Subject: Battery cutter for power cable

Hello,

Our line crews cut dead power cable in trenches and on poles, often with one hand holding on. Long-handled cutters need two hands and room to swing. We want a one-handed, battery-driven cable cutter, 3,000 a year.

It must cut stranded soft copper up to 400 mm² and aluminium cable up to 45 mm over the jacket, and go over a cable in the middle of a run. Steel is not its job, but someone will try it, and that should not break the tool. A largest cut may take 40 seconds, and we need ten of them from a charge. The user must be able to back out of a half-finished cut, and the tool must not start by accident while it is carried.

With its battery it may weigh 3.5 kg. Leaving out the swing of the jaws and any strap, it may be 400 mm long and 120 mm deep from front to back. The grip may be 40 mm wide at most, for gloved hands. Crews change batteries on site without tools. Our vans carry 12 V nickel-cadmium chargers, which we are keeping; we will adapt their cradles to your battery. We sell only where such batteries are allowed.

The work is outdoors in dry weather. Loose strands and chips must stay away from the electrics. Cutting parts may wear, but our workshop must be able to replace them with ordinary tools.

We aim at a works cost of 320 euros with the battery. Our factory makes hand-held power tools: it has moulding, sheet metal work, machining, gear cutting, casting, forging, heat treatment, welding and assembly, and regular suppliers of motors, electrical parts, bearings, springs and fasteners.

Please send us a proposal.

Regards,
Product manager, line tools

# The design

**What the cable asks of the drive**

Soft copper shears at roughly 150 N/mm², so 400 mm² sheared all at once would need 60 kN. Two concave edges that close on a stranded cable cut only part of it at a time. I assume a third, which gives 20 kN; a cutting test must confirm it. I take that force to act 32 mm from the blade's pivot, so the blade needs 20 kN × 0.032 m = 640 N m.

A stroke of about 120° at that torque takes 640 × 2.09 = 1,340 J. In 40 s that is 34 W at the blade, within reach of a small brushed motor if the gearing doesn't waste it.

**An open hook and a toothed sector**

A closed ring can't go over the middle of a run. I use a fixed hook, open on one side, with a 52 mm throat, and a swinging blade that shears past it. The blade's rim is a gear sector of about 40 teeth (122 to the full circle), module 1.5, driven by a 14-tooth pinion.

A large sector keeps the tooth force down. At its 91.5 mm pitch radius the tooth force is 640 / 0.0915 = 7.0 kN. Half the radius would shorten the tool but double that force on teeth that are already highly loaded. The sector has no end stop: it runs off the pinion and the hand swings it open for the next cable.

**Gearing that keeps the time limit**

A worm drive is compact and holds its position. At about 40% efficiency, though, a 540-size motor at its best point (0.1 N m at 7,500 rpm, 79 W) leaves 31 W, and the stroke takes 43 s. Spur and planetary gears should keep about 60%.

Two spur stages (73:19 and 70:17) and three planetary stages of 4.59:1 give 1528:1; the sector adds 8.7:1. The motor then needs 640 / (1528 × 8.71 × 0.6) = 0.08 N m, 40% of its stall torque, and runs at about 9,000 rpm.

**Where the motor goes**

In line with the gears, the 53 mm motor, 43.5 mm of planetary housing and 31 mm of hook, blade slot and guide plate make 128 mm before any wall, against 120 allowed. In the grip, its 35.8 mm can and two 2.5 mm walls make 40.8 mm, against 40. So it lies beside the planetary stages, and the spur gears bridge the 53.45 mm between the axes.

**Steel in the jaws**

A bought tolerance ring between the second spur wheel and its sun slips at 1.35 N m ±15%. On the output shaft a clutch would have to hold over 70 N m. I estimate that the ring lets go at 660 to 890 N m on the blade. The lower end is only just above the rating, because every newton metre more goes into the last teeth. That 3% rests on guessed friction: if a ring slips below 640 N m when measured at the blade, a stronger one must go in with a wider rim and pinion.

**Blades that spring under load**

Both blades are 42CrMo4 hardened to 55 HRC, with 30° bevels. The hook is drop-forged, which gives it an 11 mm rib round a web up to about 6.8 mm thick; a full plate would be heavier. Forging asks for 7° of draft and for stock on the ground faces. The moving blade is cut from plate, milled to 7.6 mm inside its 12 mm rim, hobbed, hardened and ground. The pivot bolt's shoulder leaves it 0.1 mm between hook and bolt head.

The load curls the hook and brings the rim nearer to the pinion, by an estimated 0.4 to 0.7 mm. The sector's teeth are therefore cut 0.45 mm deeper. With 0.2 mm of backlash that takes up about 0.7 mm, no more than the upper estimate, so the deflection must be measured and the teeth cut deeper if play runs out.

The pinion runs between a needle bearing in the hook and a bronze bush in a steel guide plate. Two dowels carry the plate's share of the tooth force into the hook. Thus the cutting load closes through hook, pivot, blade, pinion and guide plate, and the shells carry little more than the tool's weight.

**Gears chosen for the cost aim**

The cost aim favours repeated parts. All nine planets are alike, one broached ring gear serves three stages, and one 17-tooth part serves as two of the suns and as the second spur pinion. Its own teeth, pressed into broached holes, also join it to carrier or wheel. Axles are stock dowels and planet pins stock needle rollers. Small gears are hobbed and carburised; wheels, ring and carriers stay at the bar's 30 HRC.

Gear case and cover are die-cast aluminium, which forms the motor flange and screw ears in one shot and saves mass. It needs draft, and stock where bores and faces are machined.

**Grip, controls and chips**

Two shells of glass-filled nylon with 2.5 mm walls, parted on the middle plane, are joined by seven screws. A rear cradle, a shelf in each shell and the spacer round the pinion wall the blade slot off from motor, switch and contacts.

The bought switch reverses and brakes the motor. At neutral, a nose on the direction lever stands 0.3 mm behind a rib of the trigger and blocks its 6 mm pull. The lever ends in a 32 mm paddle for gloved fingers.

**Ten cells without a longer tool**

Twelve volts means ten nickel-cadmium cells. Two layers of five would add 43 mm and use up nearly all the spare length. Instead nine stand three by three below the grip and the tenth stands in a stem that rises into the grip. The stem also guides the pack and carries its terminals. Cup and lid are moulded ABS, welded ultrasonically. A sprung latch with a ribbed button holds the pack.

**Order of assembly**

1. Lay the first washer in the gear case, press in the ring gear round it, and screw on the motor. Press axles and dowel into the cover, add the spur gears and close it.
2. Load planets and carriers from the back with grease, then screw on the hook with its bearing.
3. Add output shaft, moving blade and pivot bolt, then spacer and guide plate.
4. Wire switch, motor and contacts, lay everything in the left shell, and close the right one.
5. Weld the cell string, fit it in the cup with lid and latch, weld the lid, and plug in the pack.

**Check against the brief**

- Copper of 400 mm²: to be tested; the drive is laid out for 20 kN at 32 mm from the pivot and less farther out.
- Cable of 45 mm, middle of a run: it goes in, as the open throat is 52 mm across. The force to cut aluminium and jacket of that size is still to be worked out, from the buyer's conductor sections.
- Largest cut in 40 s: about 30 s by calculation (1,340 J at 45 W); to be tested.
- Ten cuts a charge: 11 A for 30 s is 0.092 Ah, so 1.2 Ah gives 13; to be tested.
- Backing out: met, by the reversing switch. No accidental start: met only with the lever at neutral; the user must set it there, and the buyer must say whether that will do.
- Steel in the jaws: missed in part. The ring protects motor and gearbox, but with the jaws wide open few teeth share the load, and a jam there may break one. Before release, rim and pinion must be widened until the few teeth in mesh there hold what a ring at +15% passes to the blade, measured because the 890 N m rest on guessed friction, and be tried on steel; this adds mass and depth.
- One-handed use: met during the cut, missed between cuts, when a hand must leave the grip or the pole to swing the blade. Before release, the blade must get a device that swings it from the grip, tried in gloves; it will add mass and cost. The model doesn't yet have this device or the wider rim and pinion.
- Mass 3.5 kg: met as drawn, about 3 kg; to be weighed again with the wider rim and the device that swings the blade.
- Length 400 mm: met, about 354 mm. Depth 120 mm: met as drawn, about 107 mm over latch button and screw heads; the wider rim must fit into the rest.
- Grip 40 mm: met, 32 to 36 mm above its flare into the foot.
- Battery change without tools: met. 12 V chargers: met in voltage and cell type; the cradle is to be adapted, and charging current and cut-off checked against the 1.2 Ah cells.
- Chips: walled off, with running gaps; to be tested.
- Replaceable cutting parts: met, by opening the shells. The hook also closes the gearbox, so it is supplied with its bearing and dowels already pressed in. The label crosses the shells' seam and must be renewed.
- Works cost: not costed; parts, tooling and the changes above must be summed against 320 euros. Repeated gears, stock pins and the catalogue motor serve it.

These weak spots remain. The last teeth carry an estimated 1,200 MPa at their roots at the rating, above their endurance limit, so the moving blade is a wearing part. How many cuts it and the pinion last must be worked out when both are widened. The output shaft's two bearings line up only if hook and guide plate are made within 0.012 mm, which means inspecting every piece. The main axle is pressed only about 4 mm into the cover and must not be knocked before the case is closed. The pack is welded shut and replaced whole.

design.py (build123d, millimetres) builds the pieces and their assembly, and ends with product, the parts list, where each made piece names the folder of its shop programs. Its other words: bodies: what moves as one, the first standing still; joins: how the copies of a body hold; joints: a tree, each at 0 in the pose drawn; after: joints that move first; holds_by: the pair that keeps a setting, or hand, or load; stops: copies that meet at the end of a range; couples: gears, screws, belts and cables; springs: their two ends; cables: drawn only; order: each copy with the way it comes from, and how far; show: about six seconds of the product at work; stands: false if it is held, hung or bolted down; comes_out: pulls right out; planet: wheels on a carrier; bends: pressed aside as the other moves; in_place: wound, tied or threaded where it sits; yearly: how many are made in a year; spec: the ratings, loads, sizes and flows of such a product; tolerances: datums, sizes and fits that matter, by piece. Part 1 of 2:

FILE: design.py
"""Cordless 12 V cable cutter: a motor, two spur stages and three planetary stages swing a toothed blade past a fixed hook."""
from functools import cache
from math import acos, asin, cos, degrees, pi, radians, sin, tan

from build123d import *


# Heights count from the seam between housing and pack, depths (y) from the head's face.
SEAM, AXIS = 87.2, 174  # the seam above the tip of the wrist loop; the gear axis above the seam
UP, DOWN = (Align.CENTER, Align.CENTER, Align.MIN), (Align.CENTER, Align.CENTER, Align.MAX)

# Gears: teeth and modules, 1528:1 in five stages
PRESSURE, BACKLASH = 20, 0.05
FINE, MOTOR_TEETH, FIRST_TEETH = 0.5, 19, 73
MODULE, SUN_TEETH, SECOND_TEETH, PLANET_TEETH = 0.7, 17, 70, 22
RING_TEETH = SUN_TEETH + 2 * PLANET_TEETH
COARSE, OUTPUT_TEETH, OUTPUT_SHIFT, SECTOR_TEETH = 1.5, 14, 0.4, 122
SECTOR_SHIFT = -0.3  # the hook springs toward the pinion under a cut; the sector is cut deep, so that the mesh keeps its play
AXLE_X = MODULE * (SUN_TEETH + SECOND_TEETH) / 2
MOTOR_X, MOTOR_WAY = AXLE_X + FINE * (MOTOR_TEETH + FIRST_TEETH) / 2, 191.5
ORBIT = MODULE * (SUN_TEETH + PLANET_TEETH) / 2
PIVOT, RIM = COARSE * ((SECTOR_TEETH + OUTPUT_TEETH) / 2 + OUTPUT_SHIFT), COARSE * (SECTOR_TEETH / 2 + 1 + SECTOR_SHIFT)
RIM_REACH = RIM - COARSE * SECTOR_SHIFT  # of the loaded blade; spacer and shells stand clear of it

# Gear train, from the front
PIN, PIN_SEAT, PIN_BORE = 5, 4.98, 5.03  # every axle is a hardened dowel
ROLLER_SEAT, ROLLER_SHORT = 4.97, 0.2  # the planets run on ISO 3096 needle rollers, which are never over their length
LEAD = 0.5  # chamfer on the end of what is pressed in; half of it on a bush
CLUTCH_D, CLUTCH_BORE, CLUTCH_T, CLUTCH_GRIP, CLUTCH_WAVES, CLUTCH_SLIP = 10, 11.5, 0.2, 0.06, 12, 1.35  # seat of a 10 x 6 tolerance ring, and the N m at which it slips
GEAR_BORE, GEAR_BUSH_GRIP, GEAR_BUSH_BORE = 6.5, 0.03, 5.07  # a bush closes by most of its grip when it is pressed in
COVER_Y, JOINT_Y, FLOOR_Y, CASE_END = 4, 21, 24.5, 68
STAGE, PLANET_W, PIN_OUT, CARRIER_T, LAST_CARRIER_T, CARRIER_D = 12.6, 7.8, 8, 4, 8, 37.5
SUN_L, FIRST_SUN_L, SPLINE_BORE, SPLINE_GRIP = 12.3, 24.2, 11.2, 0.04
PINION_W, PINION_GRIP, FIRST_W, SECOND_W, HUB_D, HUB_L = 8, 0.02, 3, 6, 20, 1.5  # the first wheel is narrow, to clear the second over all its end float
RING_D, RING_L, RING_GRIP, RING_BORE = 50, 34, 0.06, 41.5
WASHER_D, WASHER_BORE, WASHER_T = 41, 14, 0.46
HEX, JOURNAL, TAIL, BUSH_BORE, BUSH_GRIP, PILOT_L, PLAY = 13, 16, 11.91, 12, 0.06, 7, 0.04

# Gear case and cover
BARREL_R, FLANGE_R, NOSE_R, EAR_R, BOLT_R, CAST_DRAFT, CAST_WALL = 27.8, 29, 20, 4.2, 29.5, 1, 2.5
SUN_HOLE, AXLE_BOSS, AXLE_DEPTH, COVER_BOSS, SPOT_D, SPOT_DEPTH = 15, 9, 4, 4.5, 6.2, 0.45
MOTOR_D, MOTOR_L, MOTOR_BOSS, MOTOR_SCREW, MOTOR_SHAFT, MOTOR_TAG = 35.8, 50, 13, 12.5, 3.175, 11.8  # 540 motor face
PINION_BORE = MOTOR_SHAFT - PINION_GRIP
COVER_DOWEL, COVER_DOWEL_L, LUG_SEAT, LUG_BORE, LUG_AT, LUG_R = 3, 8, 2.98, 3.02, (-30.5, 0), 3.5  # this dowel and the cluster axle centre the cover on the ring gear

# Blades, about the gear axis (fixed) and the pivot (moving)
BEVEL, LAND, BLADE_GAP, FORGE_DRAFT = 30, 0.2, 0.1, 7
HOOK_T, HOOK_R, HOOK_AT, EDGE_R, EDGE_AT, HOOK_ARC = 11, 52.3, (0, 61.5), 26, (2, 65.5), (96, 262)
BEVEL_W, WEB, RIB_R, EYE_R = 7.5, (41, 6.8), 45.3, 11.5
BASE_R, SPIGOT, BEARING_D, BEARING_SEAT, BEARING_L = 35, 1.5, 22, 21.98, 12  # seat of an HK1612
SECTOR_T, RIM_T, RIM_INSIDE, RIM_FILLET = 7.6, 12, 80, 0.762  # the toothed rim is thicker than the blade, on its back
BITE_AT, BITE_R, HORN_AT, HORN_R, BITE_ARC = (-23, -23.2), 18.5, (-46.5, -10.2), 31.5, (-90, 22)
BEVEL_RUN, HORN_LEAD, HORN_SLOPE = 3, 1, 20  # the bevel on the back runs on past both ends of the edge; chamfers lead the horn into its slot
RIM_ARC = (191, 310.5)
HORN = [(-78, -10, 4), (-89, -10, 3.5)]
HEEL = [(58.5, -64, 1), (63.3, -58.8, 1), (53.8, -46.8, 6), (38.5, -44.4, 9)]
PIVOT_D, PIVOT_L, PIVOT_THREAD, PIVOT_HEAD, PIVOT_HEAD_T, PIVOT_FLATS = 12, 16, 15, 18.5, 4, 16
NUT, NUT_PITCH, PIVOT_NECK, PIVOT_RELIEF = 8, 1.25, 6.2, 2.5
POSTS, POST_HOLE, POCKET_R, SPACER_L, GUIDE_T, GUIDE_EAR, BUSH_D = [(20, 0), (-20, 0), (0, -20)], 6.4, 13.5, RIM_T + 0.3, 7.94, 8, 16
FIXINGS, FIXING, FIXING_HOLE = [(17, 12), (-17, 12)], 4, 4.5  # a screw through the back of each shell holds the drive by its guide plate
DOWELS, DOWEL_L, DOWEL_DEPTH, DOWEL_FIT = [(-13, -13), (13, -13)], 24, 6, 5.01  # they set the guide plate's bush in line with the bearing, and carry the tooth force into the hook
IN_LINE = 0.012  # position zone of the shaft's two bores and their dowel holes
BLADE_Y = CASE_END + HOOK_T
GUIDE_Y = BLADE_Y + SPACER_L

# Housing
WALL, RIB, DRAFT, DEPTH, EDGE = 2.5, 1.3, 0.6, 102, 4  # wall and ribs
HEAD = [[(0, -43.5, 0), (16, -43.1, 6), (40, -19.4, 24), (40, 38.9, 38), (0, 39.3, 0), (-17, 39.13, 36), (-35.8, 19.7, 16), (-77, 9.3, 24.3), (-77, -33.5, 24.3), (-8, -43.3, 60)],  # face: x, z from the gear axis, radius
        [(0, -43.5, 0), (16, -43.1, 6), (42, -9, 28), (42, 38.88, 38), (0, 39.3, 0), (-17, 39.13, 36), (-35.8, 19.7, 16), (-76, 8.5, 24.3), (-76, -36.5, 24.3), (-8, -43.3, 60)]]  # back; the top lies under the hook's edge
GRIP = [(33, 18, 16.5, 65, 14), (46, 17.5, 15.6, 65.5, 14), (59, 17.2, 15, 66, 14), (72, 16.9, 16.4, 66, 13.5), (85, 16.6, 17, 65.5, 12),
        (98, 16.3, 15.8, 65, 8.5), (111, 16.1, 16, 65, 6.5), (124, 16, 16, 65.5, 6), (137, 16, 16, 66.5, 6)]  # z, half width, front, back, front radius
GRIP_BACK_R, FLARE, FOOT_H, FOOT_EDGE = 13, 14, 20.4, 3.5
PACK, PACK_FRONT, PACK_R = 74, 4, 13
PACK_Y = PACK_FRONT + PACK / 2
PAD_W, PAD_FRONT, PAD_TOP, PAD_BOTTOM, PAD_SLOPE = 30.5, -2.5, 9.5, -35.5, 0.68
LABEL, LABEL_R, LABEL_AT, LABEL_T, DOT_X, DOT_Z = (60, 32), 3, (-21.6, -10.5), 0.2, 8.7, -35.5
RIGHT_VENT, LEFT_VENT = (32, 37, -41, -34.5), (-63.5, -47.5, 16.5, 20)
SCREWS = [(14, AXIS + 34, 0, 14, [0]), (52, AXIS + 34, 0, 14, [0]), (60, 124, 0, 10.5, [-90]), (26, 86, 0, 11, [90]), (57, 86, 0, 11, [-90]),
          (16.5, 7.8, 20, 33, [180]), (65, 7.8, 20, 33, [180])]  # y, z, x where the bosses meet, x of the pilot's floor, ways of the webs to the wall
BOSS_D, TUBE_BORE, TUBE_WALL, PILOT, SCREW_SEAT, SCREW_HOLE = 6.2, 6.4, 1.5, 2.5, 4.5, 3.7  # the hole narrows to 3.6, ISO 273 coarse
LAP_D, LAP_PLAY, BOSS_LAP, LAPS = 5.2, 0.2, 1.5, {1: 1, 4: 0, 6: 1}  # these bosses of SCREWS lap and locate the halves: the middle one in a round seat, the far ones in slots so much longer
CRADLE_Y, CRADLE_T, NIP, SHELF_Z = 66, 1.8, 0.03, 8.7  # the cradles are cut under the drive's size, so that the shell screws nip it
STEM_GUIDE, STEM_PLAY, RAMP_Z, RAMP_Y, RAMP_OPEN = 46, 0.15, 19, 9.5, 3  # four ramps lead the pack's stem up to its guide

# Controls
TRIGGER_W, TRIGGER_H, TRIGGER_L, TRIGGER_Z, TRIGGER_Y, PULL, FINGER_R, SKIN = 14.5, 23, 18.6, 112.5, 22.6, 6, 26, 1.8
SWITCH_W, SWITCH_L, SWITCH_H, PLUNGER_D, LEVER_Y, LEVER_STEM = 19, 26, 28, 5, 40, (5, 3)
SWITCH_Y, SWITCH_TOP = TRIGGER_Y + PULL + 0.4, TRIGGER_Z + TRIGGER_H / 2  # the switch reaches its own stop before the trigger meets it
LEVER_L, LEVER_W, LEVER_T, LEVER_LIFT, LEVER_SWING, LEVER_STOP = 38, 5, 3.4, 2.3, 14, 25  # the window's sides stop it so far from its hub
PADDLE_W, PADDLE_T, PADDLE_R = 32, 3, 37  # an arc about the lever's hub, wider than the trigger
CONTACT_T, CONTACT_W, CONTACT_R, CONTACT_LEG, CONTACT_ARM, CONTACT_TIP, CONTACT_SLOPE = 0.61, 6, 1.25, 5, 18.5, 2.2, 18
CONTACT_FREE = 6  # drawn as it sits on the latched pack; free, the arm is bent so many degrees further, 2 mm, and presses with 7 N

# Battery pack
CUP_H, CUP_DRAFT, CUP_EDGE, CUP_WALL, LID_T, REBATE, FEET = 63.5, 0.6, 8, 1.7, 2, 0.55, [(x, y) for x in (-19.5, -12, 12, 19.5) for y in (-24, 24)]
RIDGE_W, RIDGE_H, RIDGE_ANGLE = 0.4, 0.3, 60  # energy director under the lid's edge
PACK_SAG, LATCH_FLOAT = 0.5, 0.25  # the pack hangs on its barb this far below its stop, so that the latch can snap in
CELL_D, CELL_L, CELL_PITCH, CELL_Z, FUSE_D, FUSE_L = 23, 43, 23.1, -54, 5.2, 20  # the largest sub-C cell, KR 23/43, and a 5 x 20 fuse
STRING = [(-1, -1), (0, -1), (1, -1), (1, 0), (1, 1), (0, 1), (-1, 1), (-1, 0), (0, 0)]
LINK_L, LINK_W, LINK_T, FOLD_LEG, FOLD_R = 29, 8, 0.3, 10, 0.3  # spot-welded tabs of steel strip that is bought nickel-plated
FOLD_H, CUT_OUT = 2 * (FOLD_R + LINK_T), (7, 18, 3.6)
TOP_CELL_Z = CELL_Z + CELL_L + FOLD_H
CUT_OUT_Z = TOP_CELL_Z + CELL_L + FOLD_H
STEM_W, STEM_NOSE, STEM_H, STEM_DRAFT, FENCE_H = 28.4, 4.5, 55, 1, 2.5  # the nose makes room for a lead beside the tenth cell
STUD_D, STUD_T, STUD_SHANK, STUD_L, STUD_AT, STUD_CUP = 6, 1.2, 3, 4, 4.5, (1.7, 3)
STUDS = [(way * STUD_AT, PACK_Y + way * STUD_AT) for way in (-1, 1)]
BUTTON_W, BUTTON_Z, BUTTON_PROUD, BUTTON_RIBS, TAB_W, TAB_H = 18.4, (-25.8, -5.6), 0.8, 5, 26, 5
LATCH_AT, LATCH_W, LATCH_T, TONGUE_W, BARB, LATCH_SWING = (2.5, -34), 24, 2, 16, 2.2, 4
SPRING_D, SPRING_WIRE, SPRING_Z = 6, 0.5, -6.5
SPRING_L = PACK_Y - CELL_PITCH - RIB / 2 - LATCH_AT[0] - LATCH_T

# Wrist loop: x, y, z along the webbing, then the heading and lean of its width
LOOP_W, LOOP_T, LOOP_PIN, LOOP_PIN_L, LOOP_AT = 12, 1.4, 3, 18, (-29, PACK_Y, 9.2)
LOOP = [(-58, 41, 9.8, 90, 25), (-74, 41, 9, 102, 42), (-86, 41, 2, 135, 60), (-92.5, 41, -10, 165, 72), (-93.5, 40, -21, 185, 73), (-89.5, 39, -34, 200, 50),
        (-83.5, 37, -46, 205, 32), (-77, 33, -60, 205, 28), (-70, 31, -73, 205, 28), (-62.5, 33, -82, 205, 28), (-57.5, 40, -84, 205, 28), (-57.5, 47, -79, 205, 28),
        (-62.5, 49, -68, 205, 28), (-71, 47, -55, 205, 28), (-80, 43, -43.5, 205, 32), (-88, 40.6, -33.5, 200, 50)]


def slope(angle):
    return tan(radians(angle))


def polar(r, angle, at=(0, 0)):
    return at[0] + r * cos(radians(angle)), at[1] + r * sin(radians(angle))


def rounded(corners):
    """A face through corners (x, y, radius)."""
    with BuildSketch() as face:
        Polygon(*[c[:2] for c in corners], align=None)
        for x, y, r in corners:
            if r:
                fillet(face.vertices().sort_by_distance((x, y, 0))[0], r)
    return face.face() if face.face().normal_at().Z > 0 else -face.face()


def pear(big, small, reach):
    """A face round two circles, the small one at x = reach."""
    way = degrees(acos((big - small) / reach))
    with BuildSketch() as face:
        Circle(big)
        with Locations((reach, 0)):
            Circle(small)
        Polygon(polar(big, -way), polar(small, -way, (reach, 0)), polar(small, way, (reach, 0)), polar(big, way), align=None)
    return face.face()


def turned(corners, arc=360, start=0):
    """A body of revolution about z through corners (r, z, radius)."""
    return Solid.revolve(Plane.XZ * rounded(corners), arc, Axis.Z).rotate(Axis.Z, start)


# ---------------------------------------------------------------- gears

@cache
def teeth(count, module, shift=0, backlash=BACKLASH, addendum=1):
    """An involute gear's face, with a tooth on +x."""
    pitch = module * count / 2
    base, root, tip = pitch * cos(radians(PRESSURE)), pitch + module * (shift - 1.25), pitch + module * (shift + addendum)
    involute = lambda r: tan(acos(base / r)) - acos(base / r)
    half = lambda r: degrees((pi / 2 + 2 * shift * slope(PRESSURE) - backlash / module) / count + involute(pitch) - involute(max(r, base)))
    foot, step, edges = max(base, root), 360 / count, []
    for k in range(count):
        up, down = ([polar(r, k * step + side * half(r)) for r in (root, foot, (foot + tip) / 2, tip)] for side in (-1, 1))
        edges += [Edge.make_three_point_arc(*up[1:]), Edge.make_line(up[3], down[3]), Edge.make_three_point_arc(*down[:0:-1]), Edge.make_line(down[0], polar(root, (k + 1) * step - half(root)))]
        if foot > root:
            edges += [Edge.make_line(*up[:2]), Edge.make_line(down[1], down[0])]
    return Face(Wire(edges))


SPLINE = teeth(SUN_TEETH, MODULE, backlash=BACKLASH + SPLINE_GRIP, addendum=1 - SPLINE_GRIP / 2 / MODULE)  # a sun's own teeth, tight on flank and tip, carry the torque
RING_GAPS = teeth(RING_TEETH, MODULE, backlash=-BACKLASH, addendum=1.25).rotate(Axis.Z, 180 / RING_TEETH)


def lead_in(d, top, size=LEAD):
    """What a lathe chamfers off the top end of a diameter."""
    return turned([(d / 2 + 0.1, top - size - 0.1, 0), (d / 2 + 0.1, top + 0.1, 0), (d / 2 - size - 0.1, top + 0.1, 0)])


def gear(count, module, width, bore, splined=False, hub=0, hub_d=HUB_D):
    with BuildPart() as wheel:
        with BuildSketch():
            add(teeth(count, module))
        extrude(amount=width)
        if hub:
            Cylinder(hub_d / 2, width + hub, align=UP)
        with BuildSketch():
            Circle(bore / 2)
            if splined:
                add(SPLINE)
        extrude(amount=width + hub, mode=Mode.SUBTRACT)
    return wheel.part


def make_motor_pinion():
    return gear(MOTOR_TEETH, FINE, PINION_W, PINION_BORE)


def make_first_wheel():
    return gear(FIRST_TEETH, FINE, FIRST_W, SPLINE_BORE, splined=True, hub=HUB_L)


def make_second_wheel():
    return gear(SECOND_TEETH, MODULE, SECOND_W, CLUTCH_BORE)


def make_first_sun():
    """Its plain, ground end carries the second wheel on the slip ring."""
    return gear(SUN_TEETH, MODULE, FIRST_SUN_L - SECOND_W, GEAR_BORE, hub=SECOND_W, hub_d=CLUTCH_D) - lead_in(CLUTCH_D, FIRST_SUN_L)


def make_sun():
    """Also the second pinion."""
    return gear(SUN_TEETH, MODULE, SUN_L, GEAR_BORE) - lead_in(MODULE * (SUN_TEETH + 2), SUN_L)


def make_planet():
    return gear(PLANET_TEETH, MODULE, PLANET_W, GEAR_BORE)


def make_ring_gear():
    """One ring for all three stages; its outside is knurled and pressed into the case."""
    with BuildPart() as ring:
        Cylinder((RING_D + RING_GRIP) / 2, RING_L, align=UP)
        chamfer(ring.edges().group_by(Axis.Z)[-1], LEAD)
        with BuildSketch():
            add(RING_GAPS)
            Circle(RING_BORE / 2)
        extrude(amount=RING_L, mode=Mode.SUBTRACT)
    return ring.part


def make_carrier(last=False):
    with BuildPart() as carrier:
        with BuildSketch():
            Circle(CARRIER_D / 2)
            with PolarLocations(ORBIT, 3):
                Circle(ROLLER_SEAT / 2, mode=Mode.SUBTRACT)
            if last:
                RegularPolygon(HEX / 2, 6, major_radius=False, rotation=30, mode=Mode.SUBTRACT)
            else:
                Circle(SPLINE_BORE / 2, mode=Mode.SUBTRACT)
                add(SPLINE, mode=Mode.SUBTRACT)
        extrude(amount=LAST_CARRIER_T if last else CARRIER_T)
    return carrier.part


def make_output_carrier():
    return make_carrier(last=True)


def ring(outside, bore, length, lead=0):
    with BuildPart() as part:
        Cylinder(outside / 2, length, align=UP)
        if lead:
            chamfer(part.edges().group_by(Axis.Z)[-1], lead)
        Hole(bore / 2)
    return part.part


def make_gear_bush():
    """Pressed into every gear that runs on a dowel."""
    return ring(GEAR_BORE + GEAR_BUSH_GRIP, GEAR_BUSH_BORE, PLANET_W, LEAD / 2)


def make_thrust_washer():
    return ring(WASHER_D, WASHER_BORE, WASHER_T)


OUTPUT_W = SPACER_L - 2 * BLADE_GAP
JOURNAL_L = HOOK_T + SPIGOT + 2 * BLADE_GAP
SHAFT_TOP, HEX_LEAD = OUTPUT_W + JOURNAL_L + LAST_CARRIER_T, (JOURNAL - HEX) / 2 + LEAD


def make_output_shaft():
    """Tail for the bush, pinion, journal for the needle bearing, hexagon for the last carrier."""
    with BuildPart() as shaft:
        with BuildSketch():
            add(teeth(OUTPUT_TEETH, COARSE, OUTPUT_SHIFT, 2 * BACKLASH))
        extrude(amount=OUTPUT_W)
        Cylinder(TAIL / 2, GUIDE_T, align=DOWN)
        Cylinder(JOURNAL / 2, OUTPUT_W + JOURNAL_L, align=UP)
        with BuildSketch(Plane.XY.offset(SHAFT_TOP)):
            RegularPolygon((HEX - 2 * PLAY) / 2, 6, major_radius=False, rotation=30)
        extrude(amount=-LAST_CARRIER_T)
        add(lead_in(JOURNAL, SHAFT_TOP, HEX_LEAD), mode=Mode.SUBTRACT)
        with Locations((0, 0, SHAFT_TOP)):
            Hole(PIN_BORE / 2, PILOT_L)
    return shaft.part


# ---------------------------------------------------------------- gear case

BOLTS = [polar(BOLT_R, 45 + 90 * k) for k in range(4)]
CASE_FLOOR, CASE_L, COVER_H = CASE_END - FLOOR_Y, CASE_END - JOINT_Y, JOINT_Y - COVER_Y
EAR_FOOT = EAR_R + CASE_FLOOR * slope(CAST_DRAFT)


def case_casting(stock=0):
    """Barrel with four ears, and the flange that carries the motor; stock lies on the two end faces."""
    with BuildPart() as case:
        with BuildSketch(Plane.XY.offset(CASE_L + stock)):
            add(pear(FLANGE_R, NOSE_R, MOTOR_X))
            with Locations(*BOLTS):
                Circle(EAR_FOOT + 0.2)
            with Locations(LUG_AT):
                Circle(LUG_R)
        extrude(amount=CASE_FLOOR - CASE_L - stock, taper=CAST_DRAFT)
        for at, r, end in [((0, 0), BARREL_R, -stock), *[(bolt, EAR_R, -stock) for bolt in BOLTS], ((AXLE_X, 0), AXLE_BOSS / 2 - 0.7, CASE_FLOOR - 5)]:
            with Locations((*at, end)):
                Cone(r + end * slope(CAST_DRAFT), r + CASE_FLOOR * slope(CAST_DRAFT), CASE_FLOOR - end, align=UP)
    return case.part


def make_gear_case():
    with BuildPart() as case:
        add(case_casting())
        Cylinder(RING_D / 2, CASE_FLOOR, align=UP, mode=Mode.SUBTRACT)
        with Locations(Plane.XY.offset(CASE_L)):
            Hole(SUN_HOLE / 2)
            with Locations((MOTOR_X, 0)):
                Hole((MOTOR_BOSS + 0.1) / 2)
                with GridLocations(0, 2 * MOTOR_SCREW, 1, 2):
                    CounterBoreHole(3.4 / 2, SPOT_D / 2, SPOT_DEPTH)  # the motor takes 3 mm of screw at most
            with Locations((AXLE_X, 0)):
                Hole(PIN_BORE / 2, AXLE_DEPTH + 1)
            with Locations(*BOLTS):
                Hole(3 / 2, 12)
            with Locations(LUG_AT):
                Hole(LUG_BORE / 2, FLOOR_Y - JOINT_Y + 0.5)
        with Locations(*BOLTS):
            Cylinder(4 / 2, 13, align=UP, mode=Mode.SUBTRACT)
    return case.part


def countersink(d):
    """Cone for an ISO 10642 head, 0.1 under the face, pointing down."""
    return Solid.make_cone(1.12 * d + 0.1, d / 2, 0.62 * d + 0.1, Plane.XY.reverse())

def cover_casting(stock=0):
    """A tub over the spur gears, with a boss for each axle; stock lies on its rim."""
    grow = stock * slope(1.5 * CAST_DRAFT)
    with BuildPart() as room:
        with BuildSketch(Plane.XY.offset(-stock)) as rim:
            add(pear(FLANGE_R - CAST_WALL + grow, NOSE_R - CAST_WALL + grow, MOTOR_X))
            with Locations(*BOLTS[::3]):
                Circle(EAR_R - 0.7, mode=Mode.SUBTRACT)
            fillet([v for v in rim.vertices() if abs(v.X - BOLTS[0][0]) < EAR_R], 2)
        extrude(amount=COVER_H - CAST_WALL + stock, taper=2 * CAST_DRAFT)
        for x, r in ((0, CLUTCH_BORE / 2 + 1), (AXLE_X, AXLE_BOSS / 2 + 0.5)):  # the first also keeps the second wheel on its slip ring
            with Locations((x, 0, COVER_H - COVER_BOSS)):
                Cone(r, r + 0.5, COVER_BOSS - CAST_WALL, align=UP, mode=Mode.SUBTRACT)
        fillet(room.faces().sort_by(Axis.Z)[-1].edges(), 0.8)
    with BuildPart() as cover:
        with BuildSketch(Plane.XY.offset(-stock)):
            add(pear(FLANGE_R + grow, NOSE_R + grow, MOTOR_X))
            with Locations(*BOLTS[1:3]):
                Circle(EAR_FOOT + grow)
            with Locations(LUG_AT):
                Circle(LUG_R + grow)
        extrude(amount=COVER_H + stock, taper=1.5 * CAST_DRAFT)
        add(room.part, mode=Mode.SUBTRACT)
        with Locations(*[(*bolt, COVER_H) for bolt in BOLTS]):
            add(countersink(3), mode=Mode.SUBTRACT)
    return cover.part


def make_gear_cover():
    with BuildPart() as cover:
        add(cover_casting())
        with Locations((0, 0), (AXLE_X, 0)):
            Hole(PIN_SEAT / 2)
        with Locations(*BOLTS):
            Hole(3.4 / 2)
        with Locations(LUG_AT):
            Cylinder(LUG_SEAT / 2, COVER_DOWEL_L - 2, align=UP, mode=Mode.SUBTRACT)
    return cover.part


# ---------------------------------------------------------------- blades

BLADE_BOLTS, LUG = [polar(BOLT_R, MOTOR_WAY + 45 + 90 * k) for k in range(4)], polar(LUG_AT[0], MOTOR_WAY)
PIVOT_SEAT = PIVOT_L - SECTOR_T - BLADE_GAP


def hook_forging(back=0, edge=0):
    """Ribbed hook, pivot eye and round base; back and edge are the stock on the flat face and on the bevel."""
    lean = slope(FORGE_DRAFT)
    disc = lambda r: turned([(0, -back, 0), (r + back * lean, -back, 0), (r - HOOK_T * lean, HOOK_T, 1.5), (0, HOOK_T, 0)])
    throat = [(0, -5, 0), (EDGE_R - (5 + LAND + edge) * lean, -5, 0), (EDGE_R, LAND + edge, 0), (EDGE_R + BEVEL_W, LAND + edge + BEVEL_W * slope(BEVEL), 0),
              (*WEB, 3), (RIB_R, HOOK_T + 0.3, 0), (RIB_R, 20, 0), (0, 20, 0)]
    with BuildPart() as hook:
        with Locations(HOOK_AT):
            add(disc(HOOK_R))
        with BuildSketch(Plane.XY.offset(-3)):
            Polygon(EDGE_AT, *[polar(90, angle, EDGE_AT) for angle in (HOOK_ARC[0], 180, HOOK_ARC[1])], align=None)
        extrude(amount=20, taper=FORGE_DRAFT, mode=Mode.INTERSECT)
        with Locations(EDGE_AT):
            add(turned(throat), mode=Mode.SUBTRACT)
        add(disc(BASE_R))
        with Locations((0, PIVOT)):
            add(disc(EYE_R))
    return hook.part


def make_fixed_blade():
    with BuildPart() as blade:
        add(hook_forging())
        Cylinder((RING_D - PLAY) / 2, HOOK_T + SPIGOT, align=UP)  # centres the blade in the gear case
        Hole(BEARING_SEAT / 2)
        with Locations(*POSTS):
            Hole(6 / 2)
        with Locations(*DOWELS):
            Cylinder(PIN_SEAT / 2, DOWEL_DEPTH + 0.5, align=UP, mode=Mode.SUBTRACT)
        with Locations(*BLADE_BOLTS):
            Hole(4.5 / 2)
            add(countersink(4).mirror(Plane.XY), mode=Mode.SUBTRACT)
        with Locations((0, PIVOT)):
            Hole(8.4 / 2)
            Cylinder(PIVOT_D / 2, PIVOT_SEAT, align=UP, mode=Mode.SUBTRACT)
    return blade.part


def sector_outline():
    """The moving blade before its teeth are cut; the rim falls away at both ends, so that low teeth lead it into mesh."""
    low, inner = BITE_AT[1] - BITE_R, polar(RIM - 20, sum(RIM_ARC) / 2)
    with BuildSketch() as blank:
        add(rounded([(*polar(EYE_R, 210), 0), (*polar(BITE_R, BITE_ARC[1], BITE_AT), 0), *HORN, (*polar(RIM, RIM_ARC[0]), 0), (*inner, 0), (*polar(RIM, RIM_ARC[1]), 0), (*polar(RIM - 1.2, RIM_ARC[1] + 2.6), 0), *HEEL, (*polar(EYE_R, 15), 0), (0, 0, 0)]))
        with BuildLine():
            rim = CenterArc((0, 0), RIM, RIM_ARC[0], RIM_ARC[1] - RIM_ARC[0])
            Polyline(rim @ 1, inner, rim @ 0)
        make_face()
        with Locations(BITE_AT):
            Circle(BITE_R, mode=Mode.SUBTRACT)
        with Locations(HORN_AT):
            Circle(HORN_R, mode=Mode.SUBTRACT)
        Polygon((HORN_AT[0], low), (BITE_AT[0], low), (BITE_AT[0], 0), (HORN_AT[0], 0), align=None, mode=Mode.SUBTRACT)
        Circle(EYE_R)
    return blank.face()


def make_moving_blade():
    """Its flat face lies on z = 0, against the hook; the bevel and the thick rim are on its back."""
    wedge = [(BITE_R - 1, -LAND + slope(BEVEL), 0), (BITE_R + 14, -LAND - 14 * slope(BEVEL), 0), (BITE_R - 1, -LAND - 14 * slope(BEVEL), 0)]
    with BuildPart() as blade:
        with BuildSketch():
            add(sector_outline())
            add(teeth(SECTOR_TEETH, COARSE, SECTOR_SHIFT, 2 * BACKLASH, addendum=1.1), mode=Mode.INTERSECT)
            Circle(PIVOT_D / 2, mode=Mode.SUBTRACT)
        extrude(amount=-RIM_T)
        add(turned([(0, -SECTOR_T, 0), (RIM_INSIDE, -SECTOR_T, RIM_FILLET), (RIM_INSIDE, -RIM_T - 1, 0), (0, -RIM_T - 1, 0)]), mode=Mode.SUBTRACT)
        with Locations(BITE_AT):
            add(turned(wedge, BITE_ARC[1] - BITE_ARC[0], BITE_ARC[0]), mode=Mode.SUBTRACT)
        for angle, run in zip(BITE_ARC, (BITE_AT[0] - HORN_AT[0] + BEVEL_RUN, -BEVEL_RUN)):
            with BuildSketch(Plane((*BITE_AT, 0), x_dir=polar(1, angle), z_dir=polar(1, angle - 90))):
                add(rounded(wedge))
            extrude(amount=run, mode=Mode.SUBTRACT)
        with BuildSketch(Plane.YZ.offset(HORN_AT[0])):
            for face, way in ((0, -1), (-RIM_T, 1)):
                add(rounded([(HORN[0][1], face + way * HORN_LEAD, 0), (HORN[0][1], face, 0), (HORN[0][1] - HORN_LEAD / slope(HORN_SLOPE), face, 0)]))
        extrude(amount=-RIM, mode=Mode.SUBTRACT)
    return blade.part


def make_pivot_bolt():
    """Its shoulder seats in the hook and leaves the moving blade its gap."""
    with BuildPart() as bolt:
        Cylinder(PIVOT_HEAD / 2, PIVOT_HEAD_T, align=DOWN)
        Box(PIVOT_FLATS, PIVOT_HEAD, PIVOT_HEAD_T, align=DOWN, mode=Mode.INTERSECT)
        Cylinder(NUT / 2, PIVOT_L + PIVOT_THREAD, align=UP)
        chamfer(bolt.edges().group_by(Axis.Z)[-1], (NUT - PIVOT_NECK) / 2)
        with Locations((0, 0, PIVOT_L)):
            Cylinder(PIVOT_D / 2, PIVOT_RELIEF, align=UP, mode=Mode.SUBTRACT)
            Cylinder(PIVOT_NECK / 2, PIVOT_RELIEF, align=UP)
            Cylinder((PIVOT_D - PLAY) / 2, PIVOT_L, align=DOWN)
    return bolt.part


def guide_outline(grow=0):
    with BuildSketch() as plate:
        Polygon(POSTS[0], *FIXINGS, POSTS[1], DOWELS[0], POSTS[2], DOWELS[1], align=None)
        offset(amount=GUIDE_EAR + grow)
    return plate.face()


def spacer_outline():
    with BuildSketch() as block:
        add(guide_outline())
        with Locations((0, PIVOT)):
            Circle(RIM_REACH + 1, mode=Mode.SUBTRACT)
        Circle(POCKET_R, mode=Mode.SUBTRACT)
        fillet(block.vertices().filter_by(lambda v: v.Y > POCKET_R / 2), 1)
    return block.face()


def make_spacer():
    """Stands between hook and guide plate, and shuts the pinion's pocket against chips."""
    with BuildPart() as block:
        extrude(spacer_outline(), SPACER_L, dir=(0, 0, 1))
        with Locations(*POSTS):
            Hole(POST_HOLE / 2)
        with Locations(*DOWELS):
            Hole(PIN_BORE / 2)
    return block.part


def make_guide_plate():
    """Carries the output shaft's tail, keeps the blade's rim from being pushed aside, and is screwed to the shells."""
    with BuildPart() as plate:
        extrude(guide_outline(), GUIDE_T, dir=(0, 0, 1))
        Hole(BUSH_D / 2)
        with Locations(*POSTS):
            Hole(POST_HOLE / 2)
            add(countersink(6).mirror(Plane.XY), mode=Mode.SUBTRACT)
        with Locations(*DOWELS):
            Hole(DOWEL_FIT / 2)
        with Locations(*FIXINGS):
            Hole(FIXING / 2)
    return plate.part


def make_bush():
    return ring(BUSH_D + BUSH_GRIP, BUSH_BORE, GUIDE_T, LEAD / 2)


# ---------------------------------------------------------------- housing

def bar(y0, y1, z0, z1, x0, x1, draft=DRAFT):
    """A block from x0 to x1 that narrows by the draft; a negative draft widens it."""
    ends = [(x0, 0), (x1, abs(x1 - x0) * slope(draft))]
    return Solid.make_loft([Wire.make_polygon([(x, y0 + d, z0 + d), (x, y1 - d, z0 + d), (x, y1 - d, z1 - d), (x, y0 + d, z1 - d)]) for x, d in ends], ruled=True)


def peg(y, z, d, x0, x1, draft=DRAFT):
    """A round bar from x0 to x1 that narrows by the draft."""
    return Solid.make_cone(d / 2, d / 2 - abs(x1 - x0) * slope(draft), abs(x1 - x0), Plane((x0, y, z), z_dir=(x1 - x0, 0, 0)))


def lap_seat(y, z, x, slot):
    """The hollow for a boss's lap, from x to the left; a slot lets the halves differ in length."""
    d = LAP_D + LAP_PLAY
    with BuildPart() as hollow:
        with BuildSketch(Plane((x, y, z), x_dir=(0, 0, 1), z_dir=(-1, 0, 0))):
            SlotOverall(d + slot, d) if slot else Circle(d / 2)
        extrude(amount=BOSS_LAP, taper=DRAFT)
    return hollow.part


def plan(z, half, front, back, front_r, back_r):
    """The right half of a rounded section at height z, drafted from the parting."""
    lean = half * slope(DRAFT)
    return rounded([(0, front, 0), (half, front + lean, front_r), (half, back - lean, back_r), (0, back, 0)]).moved(Pos(0, 0, z))


def head(side, inset):
    with BuildPart() as lobes:
        for y, outline in zip((-1, DEPTH + 1), HEAD):
            with BuildSketch(Plane.XZ.shift_origin((0, 0, AXIS)).offset(-y)):
                add(rounded(outline))
                if inset:
                    offset(amount=-inset)
        loft(ruled=True)
        add(bar(inset, DEPTH - inset, 0, 2 * AXIS, 0, side * 90), mode=Mode.INTERSECT)
        ends = lobes.faces().sort_by(Axis.Y)
        fillet([e for e in ends[0].edges() + ends[-1].edges() if abs(e.center().X) > 0.01], EDGE - inset)
    return lobes.part


def pad(inset, y):
    """The latch pad's half width, top and bottom at depth y."""
    grow = (y - PAD_FRONT) * PAD_SLOPE - inset * (1 + PAD_SLOPE ** 2) ** 0.5
    return PAD_W / 2 + grow, PAD_TOP + grow, PAD_BOTTOM - grow


@cache
def handle(inset):
    """The right half of grip, flare and foot."""
    rows = [(z, half - inset, front + inset, back - inset, r - inset, GRIP_BACK_R - inset) for z, half, front, back, r in GRIP]
    z, half, front, back, r, back_r = rows[0]
    flare = [((FLARE + inset) * sin(radians(a)), (FLARE + inset) * (1 - cos(radians(a)))) for a in range(0, 73, 18)]
    with BuildPart() as body:
        extrude(plan(-5, PACK / 2 - inset, PACK_FRONT + inset, PACK_FRONT + PACK - inset, PACK_R - inset, PACK_R - inset), 40, dir=(0, 0, 1))
        add(bar(-20, 100, -20, FOOT_H - inset, 0, 50), mode=Mode.INTERSECT)
        fillet([e for e in body.faces().sort_by(Axis.Z)[-1].edges() if e.center().X > 0.01], FOOT_EDGE - inset / 2)
        for y in (PAD_FRONT + inset, PACK_FRONT + inset + 1):
            wide, top, _ = pad(inset, y)
            with BuildSketch(Plane.XZ.rotated((0, 0, DRAFT)).shift_origin((0, 0, 0)).offset(-y)):
                add(rounded([(-1, -5, 0), (wide, -5, 0), (wide, top - wide * slope(DRAFT), 1 + (y - PAD_FRONT - inset) / 2), (-1, top, 0)]))
        loft(ruled=True)
        add(bar(-20, 100, inset, 60, 0, 50), mode=Mode.INTERSECT)
        loft([plan(z - down, half + out, front - 0.75 * out, back + 0.75 * out, r + 0.6 * out, back_r + 0.6 * out) for down, out in flare])
        loft([plan(*row) for row in rows])
    return body.part


@cache
def housing(side, inset=0):
    """The solid half on that side (1 right, -1 left), or with an inset the room inside it."""
    return head(side, inset) + (handle(inset) if side > 0 else handle(inset).mirror(Plane.YZ))


def stem_outline(z=0, grow=0):
    with BuildSketch() as stem:
        with Locations((0, PACK_Y - STEM_NOSE / 2)):
            SlotCenterToCenter(STEM_NOSE, STEM_W + 2 * grow - 2 * z * slope(STEM_DRAFT), rotation=90)
    return stem.face().moved(Pos(0, 0, z))


def cradle(side, y, body, nose, ears):
    """A rib that follows the drive at depth y: its body, the flange's nose or the motor, and ears (x, z, radius)."""
    x, z = polar(MOTOR_X, MOTOR_WAY)
    with BuildPart() as rib:
        add(bar(y - CRADLE_T / 2, y + CRADLE_T / 2, AXIS - 42, AXIS + 45, 0, side * 80, -DRAFT / 1.2))
        with BuildSketch(Plane.XZ.shift_origin((0, 0, AXIS))):
            add(body)
            add([pear(r + 0.8, r, abs(u)).rotate(Axis.Z, 180 * (u < 0)).moved(Pos(0, v)) for u, v, r in [(x, z, nose), *ears] if u * side > 0])
        extrude(amount=-DEPTH, mode=Mode.SUBTRACT)
    return rib.part


def shelf(side):
    """With the rear cradle it walls the blades' slot off from motor, switch and contacts; its edge follows hook, spacer and guide plate."""
    with BuildPart() as rib:
        add(bar(CRADLE_Y, DEPTH, AXIS + SHELF_Z - RIB / 2, AXIS + SHELF_Z + RIB / 2, 0, side * 80, -DRAFT / 1.2))
        with Locations(Plane.XZ.shift_origin((0, 0, AXIS)).offset(-BLADE_Y - 0.3)):
            Cone(BASE_R + 0.4, BASE_R + 0.4 - 2 * HOOK_T * slope(FORGE_DRAFT), 2 * HOOK_T, align=UP, mode=Mode.SUBTRACT)
        with BuildSketch(Plane.XZ.shift_origin((0, 0, AXIS))):
            add(guide_outline(0.3))
        extrude(amount=-2 * DEPTH, mode=Mode.SUBTRACT)
    return rib.part


CONTACT_DROP = (CONTACT_ARM * sin(radians(CONTACT_SLOPE)) + (2 * CONTACT_R + CONTACT_T) * (1 - cos(radians(CONTACT_SLOPE))))
CONTACT_REACH = CONTACT_LEG + CONTACT_ARM * cos(radians(CONTACT_SLOPE)) + (2 * CONTACT_R + CONTACT_T) * sin(radians(CONTACT_SLOPE))
CONTACT_Z = STEM_H - PACK_SAG + STUD_T + CONTACT_DROP + CONTACT_T + CONTACT_R  # middle of the tongues that the contacts clip on
CLIPS = [(x, y - way * CONTACT_REACH, way) for (x, y), way in zip(STUDS, (-1, 1))]  # each contact's bend, and the way that its arm runs


def contact_posts(side):
    """The left shell's tongues, and the stubs that reach across the seam to hold a contact sideways."""
    parts, half = [], CONTACT_W / 2 + 0.2
    for x, y, way in CLIPS:
        y0, y1 = sorted((y, y + way * CONTACT_LEG))
        if side < 0:
            parts += [bar(y0, y1, CONTACT_Z - CONTACT_R - 0.11, CONTACT_Z + CONTACT_R + 0.11, x - half, x + CONTACT_W / 2)]
        if side * x < 0:
            parts += [bar(y0 - 0.2, y1 + 0.2, CONTACT_Z - CONTACT_R - 0.35, CONTACT_Z + CONTACT_R + 0.35, 0, x + side * half)]
    return parts

def fittings(side):
    """All that stands in the room of a shell: ribs that hold drive, switch, stem and contacts, and the screw bosses."""
    rib = lambda y0, y1, z0, z1, x0, x1=40: bar(y0, y1, z0, z1, side * x0, side * x1, -DRAFT)
    flange, barrel = pear(FLANGE_R - NIP, NOSE_R - NIP, MOTOR_X).rotate(Axis.Z, MOTOR_WAY), Face(Wire.make_circle(BARREL_R + (CASE_END - CRADLE_Y) * slope(CAST_DRAFT) - NIP))
    parts = [cradle(side, (JOINT_Y + FLOOR_Y) / 2, flange, NOSE_R + 0.2, [*[(*at, EAR_FOOT + 0.45) for at in BLADE_BOLTS[1:]], (*LUG, LUG_R + 0.3)]),
             cradle(side, CRADLE_Y, barrel, MOTOR_D / 2 + 0.3, [(*at, EAR_R + 0.3) for at in BLADE_BOLTS]), shelf(side)]
    parts += [bar(0, COVER_Y, AXIS + h - RIB / 2, AXIS + h + RIB / 2, 0, side * 80, -DRAFT / 1.2) & bar(-5, COVER_Y - 0.15, 0, 2 * AXIS, 0, side * 80, 0) for h in (-20, 6)]
    switch = Solid.make_box(SWITCH_W + 0.3, SWITCH_L + 0.3, SWITCH_H + 0.3, Plane((-SWITCH_W / 2 - 0.15, SWITCH_Y - 0.15, SWITCH_TOP - SWITCH_H - 0.15)))
    parts += [rib(10, 70, h, h + RIB, TRIGGER_W / 2 + 0.35) - switch for h in (SWITCH_TOP - SWITCH_H + 7, SWITCH_TOP - 10)]
    parts += [rib(LEVER_Y + 7, LEVER_Y + 7 + RIB, SWITCH_TOP - SWITCH_H - 3, SWITCH_TOP + 3, TRIGGER_W / 2 + 0.35) - switch]
    parts += [rib(10, 70, STEM_GUIDE, STEM_GUIDE + RIB, 0) - Solid.extrude(stem_outline(STEM_GUIDE, STEM_PLAY).translate((0, 0, -1)), (0, 0, 5))]
    funnel = Solid.make_loft([stem_outline(z, grow).outer_wire() for z, grow in ((RAMP_Z - 1, RAMP_OPEN), (STEM_GUIDE + 1, STEM_PLAY + 0.05))], ruled=True)
    parts += [rib(y - RIB / 2, y + RIB / 2, RAMP_Z, STEM_GUIDE + 0.5, 0) - funnel for y in (PACK_Y - STEM_NOSE - RAMP_Y, PACK_Y + RAMP_Y)]
    for x, y, way in CLIPS:
        parts += [rib(*sorted((y - way * 8, y + way * (CONTACT_LEG + 0.3))), CONTACT_Z - CONTACT_R - 0.4, CONTACT_Z + CONTACT_R + 0.4, max(0, side * x + CONTACT_W / 2 + 0.2))]
    for y, z, joint, _, webs in SCREWS:
        d, start, webs = (BOSS_D, joint, webs[:z > SWITCH_TOP - 1]) if side > 0 else (TUBE_BORE + 2 * TUBE_WALL, 0, webs)  # the slim bosses stand free below the head
        parts += [peg(y, z, d, start, side * 45, -DRAFT), *[Pos(0, y, z) * Rot(way, 0, 0) * rib(0.2 - d / 2, d / 2 - 0.2, 0, 12, start) for way in webs]]
    if side < 0:
        parts += [rib(PACK_Y - 4, PACK_Y + 4, LOOP_AT[2] + LOOP_W / 2 + 0.3, FOOT_H, -LOOP_AT[0] - 4)]  # lug for the loop's pin
    return parts


def openings(side):
    """Blade slot, trigger and lever windows, and the openings for stem, latch and loop; all are formed by the core."""
    swing = LEVER_STOP * slope(LEVER_SWING) + LEVER_W / 2 / cos(radians(LEVER_SWING)) + 0.05
    sweep = Solid.make_cylinder(RIM_REACH + 1.5, DEPTH, Plane((0, 0, AXIS + PIVOT), z_dir=(0, 1, 0)))
    cuts = [bar(BLADE_Y - 1, BLADE_Y + RIM_T + 1.2, 0, 2 * AXIS, 0, side * 60) & sweep,
            bar(0, TRIGGER_Y - 2, TRIGGER_Z - TRIGGER_H / 2 - 0.4, SWITCH_TOP + 1, 0, side * (TRIGGER_W / 2 + 0.3)),
            bar(0, TRIGGER_Y - 2, SWITCH_TOP + 0.4, SWITCH_TOP + LEVER_LIFT + LEVER_T + 0.5, 0, side * swing),
            bar(LATCH_AT[0] - 0.2, LATCH_AT[0] + LATCH_T + 3.3, -1, WALL + 1, 0, side * (TONGUE_W / 2 + 0.4)),
            Solid.extrude(stem_outline(0, STEM_PLAY).translate((0, 0, -1)), (0, 0, WALL + 2))]
    if side > 0:
        return cuts + [bar(*RIGHT_VENT[:2], AXIS + RIGHT_VENT[2], AXIS + RIGHT_VENT[3], 14, 30)]
    return cuts + [bar(CASE_END - 0.8, BLADE_Y + 0.6, AXIS + 19, 2 * AXIS, 0, -45),
                   bar(PACK_Y - LOOP_T - 0.2, PACK_Y + LOOP_T + 0.2, LOOP_AT[2] - LOOP_W / 2 - 0.3, LOOP_AT[2] + LOOP_W / 2 + 0.25, -PACK / 2 + WALL + 0.5, -PACK / 2 - 1)]


def hollows(side):
    """What is sunk from outside: the direction dot, and on the left the screw wells."""
    dot = Solid.make_cone(2, 1.3, 0.4, Plane((side * DOT_X, DOT_X * slope(DRAFT) - 0.2, AXIS + DOT_Z), z_dir=(0, 1, 0)))
    return [dot] + [peg(y, z, TUBE_BORE, joint - SCREW_SEAT, -85, -DRAFT) for y, z, joint, *_ in SCREWS if side < 0]


def motor_vent():
    """Formed by a slide from below."""
    x0, x1, y0, y1 = LEFT_VENT
    with BuildPart() as vent:
        with BuildSketch(Plane.XY.offset(AXIS - 30.5)):
            with Locations(((x0 + x1) / 2, (y0 + y1) / 2)):
                SlotOverall(x1 - x0, y1 - y0)
        extrude(amount=-60, taper=-1)
    return vent.part - housing(-1, WALL)


@cache
def shell_moulding(side):
    with BuildPart() as shell:
        add(housing(side))
        add(housing(side, WALL).cut(*fittings(side)), mode=Mode.SUBTRACT)
        add(contact_posts(side))
        for k, (y, z, joint, floor, _) in enumerate(SCREWS):
            if side > 0:
                if k in LAPS:
                    add(peg(y, z, LAP_D, joint, joint - BOSS_LAP))
                add(peg(y, z, PILOT, joint - BOSS_LAP, floor), mode=Mode.SUBTRACT)
            else:
                if joint:
                    add(peg(y, z, TUBE_BORE + 2 * TUBE_WALL - 0.2, 0, joint))
                if k in LAPS:
                    add(lap_seat(y, z, joint, LAPS[k]), mode=Mode.SUBTRACT)
                add(peg(y, z, SCREW_HOLE, joint, joint - SCREW_SEAT), mode=Mode.SUBTRACT)
        add(openings(side) + hollows(side), mode=Mode.SUBTRACT)
        if side < 0:
            add(motor_vent(), mode=Mode.SUBTRACT)
    return shell.part


def drilled_shell(side):
    with BuildPart() as shell:
        add(shell_moulding(side))
        with Locations(*[Plane((x, DEPTH, AXIS + z), z_dir=(0, 1, 0)) for x, z in FIXINGS if x * side > 0]):
            Hole(FIXING_HOLE / 2, 2 * WALL)
        if side < 0:
            with Locations((*LOOP_AT[:2], 0)):
                Cylinder(LOOP_PIN / 2, LOOP_PIN_L + 0.2, align=UP, mode=Mode.SUBTRACT)
    return shell.part


def make_right_shell():
    return drilled_shell(1)


def make_left_shell():
    return drilled_shell(-1)


def make_label():
    with BuildPart() as label:
        with BuildSketch():
            RectangleRounded(*LABEL, LABEL_R)
        extrude(amount=LABEL_T)
    return label.part


# ---------------------------------------------------------------- controls

PLUNGER_L = TRIGGER_L - 5.5


def trigger_body(inset=0):
    with BuildPart() as body:
        with BuildSketch():
            RectangleRounded(TRIGGER_W - 2 * inset, TRIGGER_H - 2 * inset, 2.5 - inset)
        extrude(amount=TRIGGER_L + 2, taper=1)
        with Locations((0, 2, TRIGGER_L - 3.5 + FINGER_R)):
            Cylinder(FINGER_R + inset, 2 * TRIGGER_W, rotation=(0, 90, 0), mode=Mode.SUBTRACT)
        if not inset:
            fillet(body.faces().sort_by(Axis.Z)[-1].edges(), 1.5)
    return body.part


def make_trigger():
    with BuildPart() as trigger:
        add(trigger_body())
        add(trigger_body(SKIN), mode=Mode.SUBTRACT)
        with Locations((0, 0, PLUNGER_L - 5)):
            Cone(PLUNGER_D / 2 + 1.2, PLUNGER_D / 2 + 1.3, 6, align=UP)
        Cylinder((PLUNGER_D - 0.1) / 2, PLUNGER_L, align=UP, mode=Mode.SUBTRACT)
        with BuildSketch():  # the lever's nose stands behind this rib at neutral
            with Locations((0, TRIGGER_H / 2 + 0.5)):
                Rectangle(1.6, 3)
        extrude(amount=PULL, taper=1)
        with BuildSketch():  # this lug, behind the grip's wall, keeps the trigger in
            with Locations((0, -TRIGGER_H / 2 - 0.5)):
                Rectangle(6, 3)
        extrude(amount=3.7, taper=1)
    return trigger.part


def make_lever():
    """Direction lever; it points to -y from its hub, and ends in a paddle that a finger pushes from either side."""
    r = PADDLE_R - PADDLE_T / 2
    half = degrees(asin((PADDLE_W - PADDLE_T) / 2 / r))
    with BuildSketch() as paddle:
        SlotArc(Edge.make_three_point_arc(*[polar(r, 270 + angle) for angle in (-half, 0, half)]), PADDLE_T)
    with BuildPart() as lever:
        with BuildSketch(Plane.XY.offset(LEVER_LIFT)):
            Circle(5)
            add(paddle.sketch)
            with Locations((0, -(LEVER_L - LEVER_W / 2) / 2)):
                SlotCenterToCenter(LEVER_L - LEVER_W / 2, LEVER_W, rotation=90)
        extrude(amount=LEVER_T, taper=1)
        with BuildSketch(Plane.XY.offset(LEVER_LIFT)):
            Circle(4.5)
            add(paddle.sketch)
            with Locations((0, TRIGGER_Y + 2.8 - LEVER_Y)):
                SlotOverall(5, 3, rotation=90)
        extrude(amount=0.3 - LEVER_LIFT, taper=1)
        with BuildSketch():
            Rectangle(LEVER_STEM[0] - 0.04, LEVER_STEM[1] - 0.04)
        extrude(amount=LEVER_LIFT + LEVER_T, mode=Mode.SUBTRACT)
    return lever.part


def make_contact():
    """A hairpin that clips on its tongue, with an arm that presses down on the pack's stud."""
    r = CONTACT_R + CONTACT_T / 2
    with BuildPart() as contact:
        with BuildSketch(Plane.XZ):
            with BuildLine():
                Line((CONTACT_LEG, r), (0, r))
                edge = JernArc((0, r), (-1, 0), r, 180)
                edge = Line(edge @ 1, (CONTACT_LEG, -r))
                edge = JernArc(edge @ 1, edge % 1, r, -CONTACT_SLOPE)
                edge = PolarLine(edge @ 1, CONTACT_ARM, -CONTACT_SLOPE)
                edge = JernArc(edge @ 1, edge % 1, r, 2 * CONTACT_SLOPE)
                PolarLine(edge @ 1, CONTACT_TIP, CONTACT_SLOPE)
            trace(line_width=CONTACT_T)
        extrude(amount=CONTACT_W / 2, both=True)
    return contact.part


# ---------------------------------------------------------------- battery pack

@cache
def cup_body(inset=0):
    """The solid cup with its latch pad, or with an inset the room inside it."""
    with BuildPart() as body:
        with BuildSketch():
            with Locations((0, PACK_Y)):
                RectangleRounded(PACK - 2 * inset, PACK - 2 * inset, PACK_R - inset)
        extrude(amount=inset - CUP_H, taper=CUP_DRAFT)
        fillet(body.faces().sort_by(Axis.Z)[0].edges(), CUP_EDGE - inset)
        for y in (PAD_FRONT + inset, PACK_FRONT + inset + 0.5):
            wide, _, low = pad(inset, y)
            lean, r = -low * slope(CUP_DRAFT), 1 + (y - PAD_FRONT - inset) / 2
            with BuildSketch(Plane.XZ.rotated((CUP_DRAFT, 0, 0)).offset(-y)):
                add(rounded([(-wide, 1, 0), (lean - wide, low, r), (wide - lean, low, r), (wide, 1, 0)]))
        loft(ruled=True)
        split(bisect_by=Plane.XY, keep=Keep.BOTTOM)
    return body.part


def lid_outline(play=0):
    return cup_body(CUP_WALL - REBATE + play).faces().sort_by(Axis.Z)[-1]


def upright(x0, x1, y0, y1, z0, z1, draft=DRAFT):
    """A block from z0 to z1 that narrows by the draft."""
    ends = [(z0, 0), (z1, abs(z1 - z0) * slope(draft))]
    return Solid.make_loft([Wire.make_polygon([(x0 + d, y0 + d, z), (x1 - d, y0 + d, z), (x1 - d, y1 - d, z), (x0 + d, y1 - d, z)]) for z, d in ends], ruled=True)


def make_battery_cup():
    y, z = LATCH_AT
    with BuildPart() as room:
        add(cup_body(CUP_WALL))
        for row in (-1, 0, 1):  # the cells stand on these ribs
            at = PACK_Y + row * CELL_PITCH
            add(upright(-PACK, PACK, at - RIB / 2, at + RIB / 2, CELL_Z - LINK_T, -CUP_H, -DRAFT), mode=Mode.SUBTRACT)
        for x in (2 - LATCH_W / 2, LATCH_W / 2 - 2):  # the latch's bead lies in these notched ribs
            add(upright(x - RIB / 2, x + RIB / 2, -5, y + LATCH_T + 4.5, z + 1.5, -CUP_H, -DRAFT), mode=Mode.SUBTRACT)
        with BuildSketch(Plane.YZ):
            with Locations((y, z + 2.15 - LATCH_FLOAT)):
                SlotCenterToCenter(4, 2 * LATCH_T + 0.3, rotation=90)
        extrude(amount=LATCH_W / 2 + 0.2, both=True)
    with BuildPart() as cup:
        add(cup_body())
        with Locations((0, PACK_Y, -CUP_H + 0.5)):
            with Locations(*FEET):
                add(turned([(0, 0, 0), (2.8, 0, 0), (1.2, -1.9, 1), (0, -1.9, 0)]))
        add(room.part, mode=Mode.SUBTRACT)
        extrude(lid_outline(), -LID_T, dir=(0, 0, 1), mode=Mode.SUBTRACT)
        add(upright(-TAB_W / 2 - 0.1, TAB_W / 2 + 0.1, -5, 1, 0, -TAB_H), mode=Mode.SUBTRACT)
        add(upright(-BUTTON_W / 2 - 0.5, BUTTON_W / 2 + 0.5, -5, 1.5, -1, BUTTON_Z[0] - 0.3), mode=Mode.SUBTRACT)
    return cup.part


def stem_body(inset=0):
    with BuildPart() as stem:
        extrude(stem_outline(-LID_T, -inset), STEM_H + LID_T - inset, dir=(0, 0, 1), taper=STEM_DRAFT)
        fillet(stem.faces().sort_by(Axis.Z)[-1].edges(), 3 - inset)
    return stem.part


def stem_rib():
    """Stands across the stem, between the studs' tails; it holds the two middle cells and the cut-out down."""
    with BuildPart() as rib:
        add(upright(-STEM_W, STEM_W, PACK_Y - RIB / 2 + 0.1, PACK_Y + RIB / 2 - 0.1, TOP_CELL_Z + CELL_L - 0.8, STEM_H, -DRAFT))
        add(upright(-CELL_D / 3, CELL_D / 3, 0, PACK, TOP_CELL_Z, CUT_OUT_Z + CUT_OUT[2] + 0.2), mode=Mode.SUBTRACT)
    return rib.part


def weld_ridge():
    """Drawn as moulded: it melts into the cup's ledge when the lid is welded."""
    with BuildPart() as ridge:
        for inset, lean, mode in ((CUP_WALL - RIDGE_W - 0.05, 1, Mode.ADD), (CUP_WALL - 0.05, -1, Mode.SUBTRACT)):
            with BuildSketch(Plane((0, PACK_Y, -LID_T), x_dir=(1, 0, 0), z_dir=(0, 0, -1))):
                RectangleRounded(PACK - 2 * inset, PACK - 2 * inset, PACK_R - inset)
            extrude(amount=RIDGE_H, taper=lean * RIDGE_ANGLE / 2, mode=mode)
        Box(2 * pad(0, PACK_FRONT)[0], PACK_Y, PACK_Y, mode=Mode.SUBTRACT)  # there is no ledge behind the latch pad
    return ridge.part
